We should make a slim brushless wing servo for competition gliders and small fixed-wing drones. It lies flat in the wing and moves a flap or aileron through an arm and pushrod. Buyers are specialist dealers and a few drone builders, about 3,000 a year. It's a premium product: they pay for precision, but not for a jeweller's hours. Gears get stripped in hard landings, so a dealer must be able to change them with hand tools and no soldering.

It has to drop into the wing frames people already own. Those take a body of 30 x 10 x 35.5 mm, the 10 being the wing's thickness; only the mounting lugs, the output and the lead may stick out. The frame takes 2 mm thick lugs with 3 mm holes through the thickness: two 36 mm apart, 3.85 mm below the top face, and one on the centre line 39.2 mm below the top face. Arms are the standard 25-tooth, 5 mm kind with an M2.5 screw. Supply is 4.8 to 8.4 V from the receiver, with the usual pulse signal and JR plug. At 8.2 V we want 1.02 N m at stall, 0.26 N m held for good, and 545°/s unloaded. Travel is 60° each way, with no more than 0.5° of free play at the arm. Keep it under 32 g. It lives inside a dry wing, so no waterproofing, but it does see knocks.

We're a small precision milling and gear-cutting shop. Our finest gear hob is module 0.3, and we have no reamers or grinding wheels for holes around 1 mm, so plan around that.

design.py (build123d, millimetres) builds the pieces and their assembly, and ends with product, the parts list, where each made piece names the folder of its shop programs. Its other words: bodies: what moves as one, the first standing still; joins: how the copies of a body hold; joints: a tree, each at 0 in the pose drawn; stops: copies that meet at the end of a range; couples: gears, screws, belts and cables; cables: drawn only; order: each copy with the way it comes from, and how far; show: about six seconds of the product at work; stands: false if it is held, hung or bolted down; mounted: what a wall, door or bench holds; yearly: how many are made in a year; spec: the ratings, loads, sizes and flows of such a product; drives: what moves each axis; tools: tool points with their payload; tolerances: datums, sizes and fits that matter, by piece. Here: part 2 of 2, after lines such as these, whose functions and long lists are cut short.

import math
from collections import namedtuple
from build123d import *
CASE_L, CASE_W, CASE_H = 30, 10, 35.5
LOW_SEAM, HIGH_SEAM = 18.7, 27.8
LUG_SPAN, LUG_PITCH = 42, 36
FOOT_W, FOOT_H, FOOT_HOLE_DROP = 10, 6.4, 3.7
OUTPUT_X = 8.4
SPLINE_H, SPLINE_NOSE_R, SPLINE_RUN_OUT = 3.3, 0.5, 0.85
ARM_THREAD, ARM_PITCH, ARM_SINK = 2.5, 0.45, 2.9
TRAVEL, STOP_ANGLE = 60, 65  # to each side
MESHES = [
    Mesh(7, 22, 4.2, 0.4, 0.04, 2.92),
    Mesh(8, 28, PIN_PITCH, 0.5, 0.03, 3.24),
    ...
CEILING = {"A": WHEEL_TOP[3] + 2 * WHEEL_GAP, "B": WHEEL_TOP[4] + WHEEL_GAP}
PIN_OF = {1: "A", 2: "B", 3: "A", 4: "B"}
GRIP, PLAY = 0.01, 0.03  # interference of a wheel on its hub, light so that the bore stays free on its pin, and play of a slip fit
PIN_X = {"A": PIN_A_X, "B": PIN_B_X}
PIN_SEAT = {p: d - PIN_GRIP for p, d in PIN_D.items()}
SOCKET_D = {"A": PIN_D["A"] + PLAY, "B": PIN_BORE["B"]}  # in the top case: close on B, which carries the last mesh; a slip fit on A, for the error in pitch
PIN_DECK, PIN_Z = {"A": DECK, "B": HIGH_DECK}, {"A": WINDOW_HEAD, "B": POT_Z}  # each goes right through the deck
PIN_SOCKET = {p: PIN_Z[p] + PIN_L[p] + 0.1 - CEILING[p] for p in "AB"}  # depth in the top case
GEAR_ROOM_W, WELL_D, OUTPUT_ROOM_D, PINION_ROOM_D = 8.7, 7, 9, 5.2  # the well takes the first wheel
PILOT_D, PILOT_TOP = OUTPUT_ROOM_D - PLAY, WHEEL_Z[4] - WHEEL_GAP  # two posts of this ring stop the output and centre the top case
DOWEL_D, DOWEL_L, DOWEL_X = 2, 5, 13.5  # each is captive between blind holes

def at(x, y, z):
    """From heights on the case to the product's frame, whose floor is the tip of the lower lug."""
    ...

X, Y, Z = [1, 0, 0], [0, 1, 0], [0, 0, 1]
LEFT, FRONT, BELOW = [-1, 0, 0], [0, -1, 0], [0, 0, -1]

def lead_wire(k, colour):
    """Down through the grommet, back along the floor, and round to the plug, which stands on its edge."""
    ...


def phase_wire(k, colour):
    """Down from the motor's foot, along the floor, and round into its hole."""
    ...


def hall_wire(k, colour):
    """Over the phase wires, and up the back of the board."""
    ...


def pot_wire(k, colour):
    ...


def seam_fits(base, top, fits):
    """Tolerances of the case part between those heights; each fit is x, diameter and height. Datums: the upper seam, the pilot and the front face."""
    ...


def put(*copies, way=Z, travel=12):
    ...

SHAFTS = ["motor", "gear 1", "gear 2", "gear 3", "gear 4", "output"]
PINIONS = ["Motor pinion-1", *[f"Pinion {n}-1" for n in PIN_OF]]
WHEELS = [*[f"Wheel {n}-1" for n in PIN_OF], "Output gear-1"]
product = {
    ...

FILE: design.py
    "couples": [{"follows": SHAFTS[k], "drive": SHAFTS[k + 1], "ratio": -MESHES[k].wheel / MESHES[k].pinion, "between": [PINIONS[k], WHEELS[k]]} for k in (4, 3, 2, 1, 0)],
    # 311:1, so the motor's 28300 rpm give 545 deg/s. Teeth and pins run in synthetic grease with MoS2: 70% efficiency at a friction of 0.1,
    # 54% at 0.17, where the motor's 6.3 mN m still give 1.06 N m. The current limit is set to 1.02 N m; a quarter of that torque may last.
    "drives": [{"joint": "output", "by": ["Motor stator-1", "Motor rotor-1"], "rated": 0.26, "peak": 1.02, "speed": 545, "brake": False}],
    "tools": [{"on": "Output gear-1", "at": list(at(OUTPUT_X, 0, CASE_H + SPLINE_H)), "payload_kg": 2.6}],  # in use a pushrod pulls with these 26 N on a 10 mm arm, across the axis
    # Supply rail: 4.8 to 8.4 V from the receiver, 2.3 A at most, by the red and brown cores (26 AWG) and the 3 A plug to J1.
    # Logic rail: 3.3 V, 20 mA, from the regulator U2, for the controller U1, the Hall sensors and the potentiometer.
    # Command: the orange core to J1, and through R1 to U1.
    # Motor: three phase wires (30 AWG) from J2, driven by the six-transistor bridge Q1 to Q6 (5 A); the lower three switch fully on the logic rail.
    # Motor current: U1 reads the shunt R8 under the bridge and chops the drive at the limit. It sums the square of the current,
    # and cuts back to the lasting 0.5 A after 1 s of stall, or when its own temperature sensor passes 85 C.
    # Hall sensors: five wires from J3, read by U1. Potentiometer: three wires from J4, read by U1's converter.
    # There is no brake, fan or stop button: the drive stops when the receiver's supply is cut.
    "cables": [
        *[lead_wire(k, colour) for k, colour in enumerate(("brown", "red", "orange"))],
        *[phase_wire(k, colour) for k, colour in enumerate(("blue", "green", "yellow"))],
        *[hall_wire(k, colour) for k, colour in enumerate(("red", "black", "white", "grey", "purple"))],
        *[pot_wire(k, colour) for k, colour in enumerate(("red", "white", "black"))],
    ],
    "order": [
        put("Middle case-1"),
        put("Lower bearing outer ring-1", "Lower bearing inner ring-1"),
        put("Gear pin A-1", "Gear pin B-1"),  # flush with the deck's underside
        put("Dowel-3"),
        put("Dowel-1", "Dowel-2", way=BELOW),
        {"group": "motor", "steps": [put("Motor stator-1", "Motor rotor-1"), put("Motor pinion-1")]},
        put("@motor", way=BELOW),
        put("Motor screw-1", "Motor screw-2"),
        *[{"group": f"gear {n}", "steps": [put(f"Pinion {n}-1"), put(f"Wheel {n}-1", way=BELOW)]} for n in PIN_OF],
        *[put(f"@gear {n}") for n in PIN_OF],  # bore, collars and teeth greased
        put("Output gear-1", travel=16),  # at neutral, teeth greased
        {"group": "lid", "steps": [put("Top case-1"), put("Upper bearing outer ring-1", "Upper bearing inner ring-1", way=BELOW)]},
        put("@lid", travel=14),  # guided first by the spline, then by the dowel, the pilot and the pins
        put("Potentiometer body-1", "Potentiometer rotor-1", way=BELOW),  # in the open, flat to flat, with the spline held
        put("Potentiometer screw-1", "Potentiometer screw-2", way=BELOW),
        put("Control board-1", way=FRONT),
        put("Board screw-1", way=FRONT),  # then motor, potentiometer and lead are soldered, and the servo is run in the open
        {"group": "cup", "steps": [put("Bottom case-1"), put("Insulating film-1", travel=20)]},
        put("@cup", way=BELOW, travel=24),  # it slides along the lead, which is loose in its slot; nothing is wired to it
        put(*[f"Case screw-{k}" for k in (1, 2, 3, 4)], travel=24),
        put("Grommet-1", way=BELOW),  # pushed up the lead
        put("Plug-1", way=Y),  # the lead's crimped contacts click into it
    ],
    "show": [
        {"move": {"output": TRAVEL}, "seconds": 1},
        {"move": {"output": -TRAVEL}, "seconds": 2},
        {"move": {"output": TRAVEL / 2}, "seconds": 1.2},
        {"move": {"output": -TRAVEL / 3}, "seconds": 1},
        {"move": {"output": 0}, "seconds": 0.8},
    ],
    "tolerances": {  # in each part these fits are cut in one set-up with the datums and the bearing seat
        "Top case": seam_fits(HIGH_SEAM, CASE_H, [
            (OUTPUT_X, OUTPUT_ROOM_D, (HIGH_SEAM + PILOT_TOP) / 2),
            (-DOWEL_X, DOWEL_D + PLAY, HIGH_SEAM + DOWEL_L / 4),  # the slot's middle
            *[(PIN_X[p], SOCKET_D[p], CEILING[p] + PIN_SOCKET[p] / 2) for p in "AB"]]),
        "Middle case": seam_fits(LOW_SEAM, HIGH_SEAM, [
            (OUTPUT_X, PILOT_D, (HIGH_SEAM + PILOT_TOP) / 2),
            (-DOWEL_X, DOWEL_D, HIGH_SEAM - DOWEL_L / 4),
            *[(PIN_X[p], PIN_SEAT[p], (PIN_Z[p] + PIN_DECK[p]) / 2) for p in "AB"]]),
    },
    "stands": False,
    "mounted": ["Top case-1", "Bottom case-1"],
    "spec": {
        "size": [LUG_SPAN, None, FOOT_H + CASE_H + SPLINE_H],
        "grams": 27.85,
        "volts": 8.4,
        "watts": 19,  # at stall
        "mates": [["Top case-1", f"holes {LUG_PITCH}"], ["Output gear-1", f"M{ARM_THREAD}"]],
        "loads": [{"joint": "output", "newton_metres": 1.02}],
    },
}
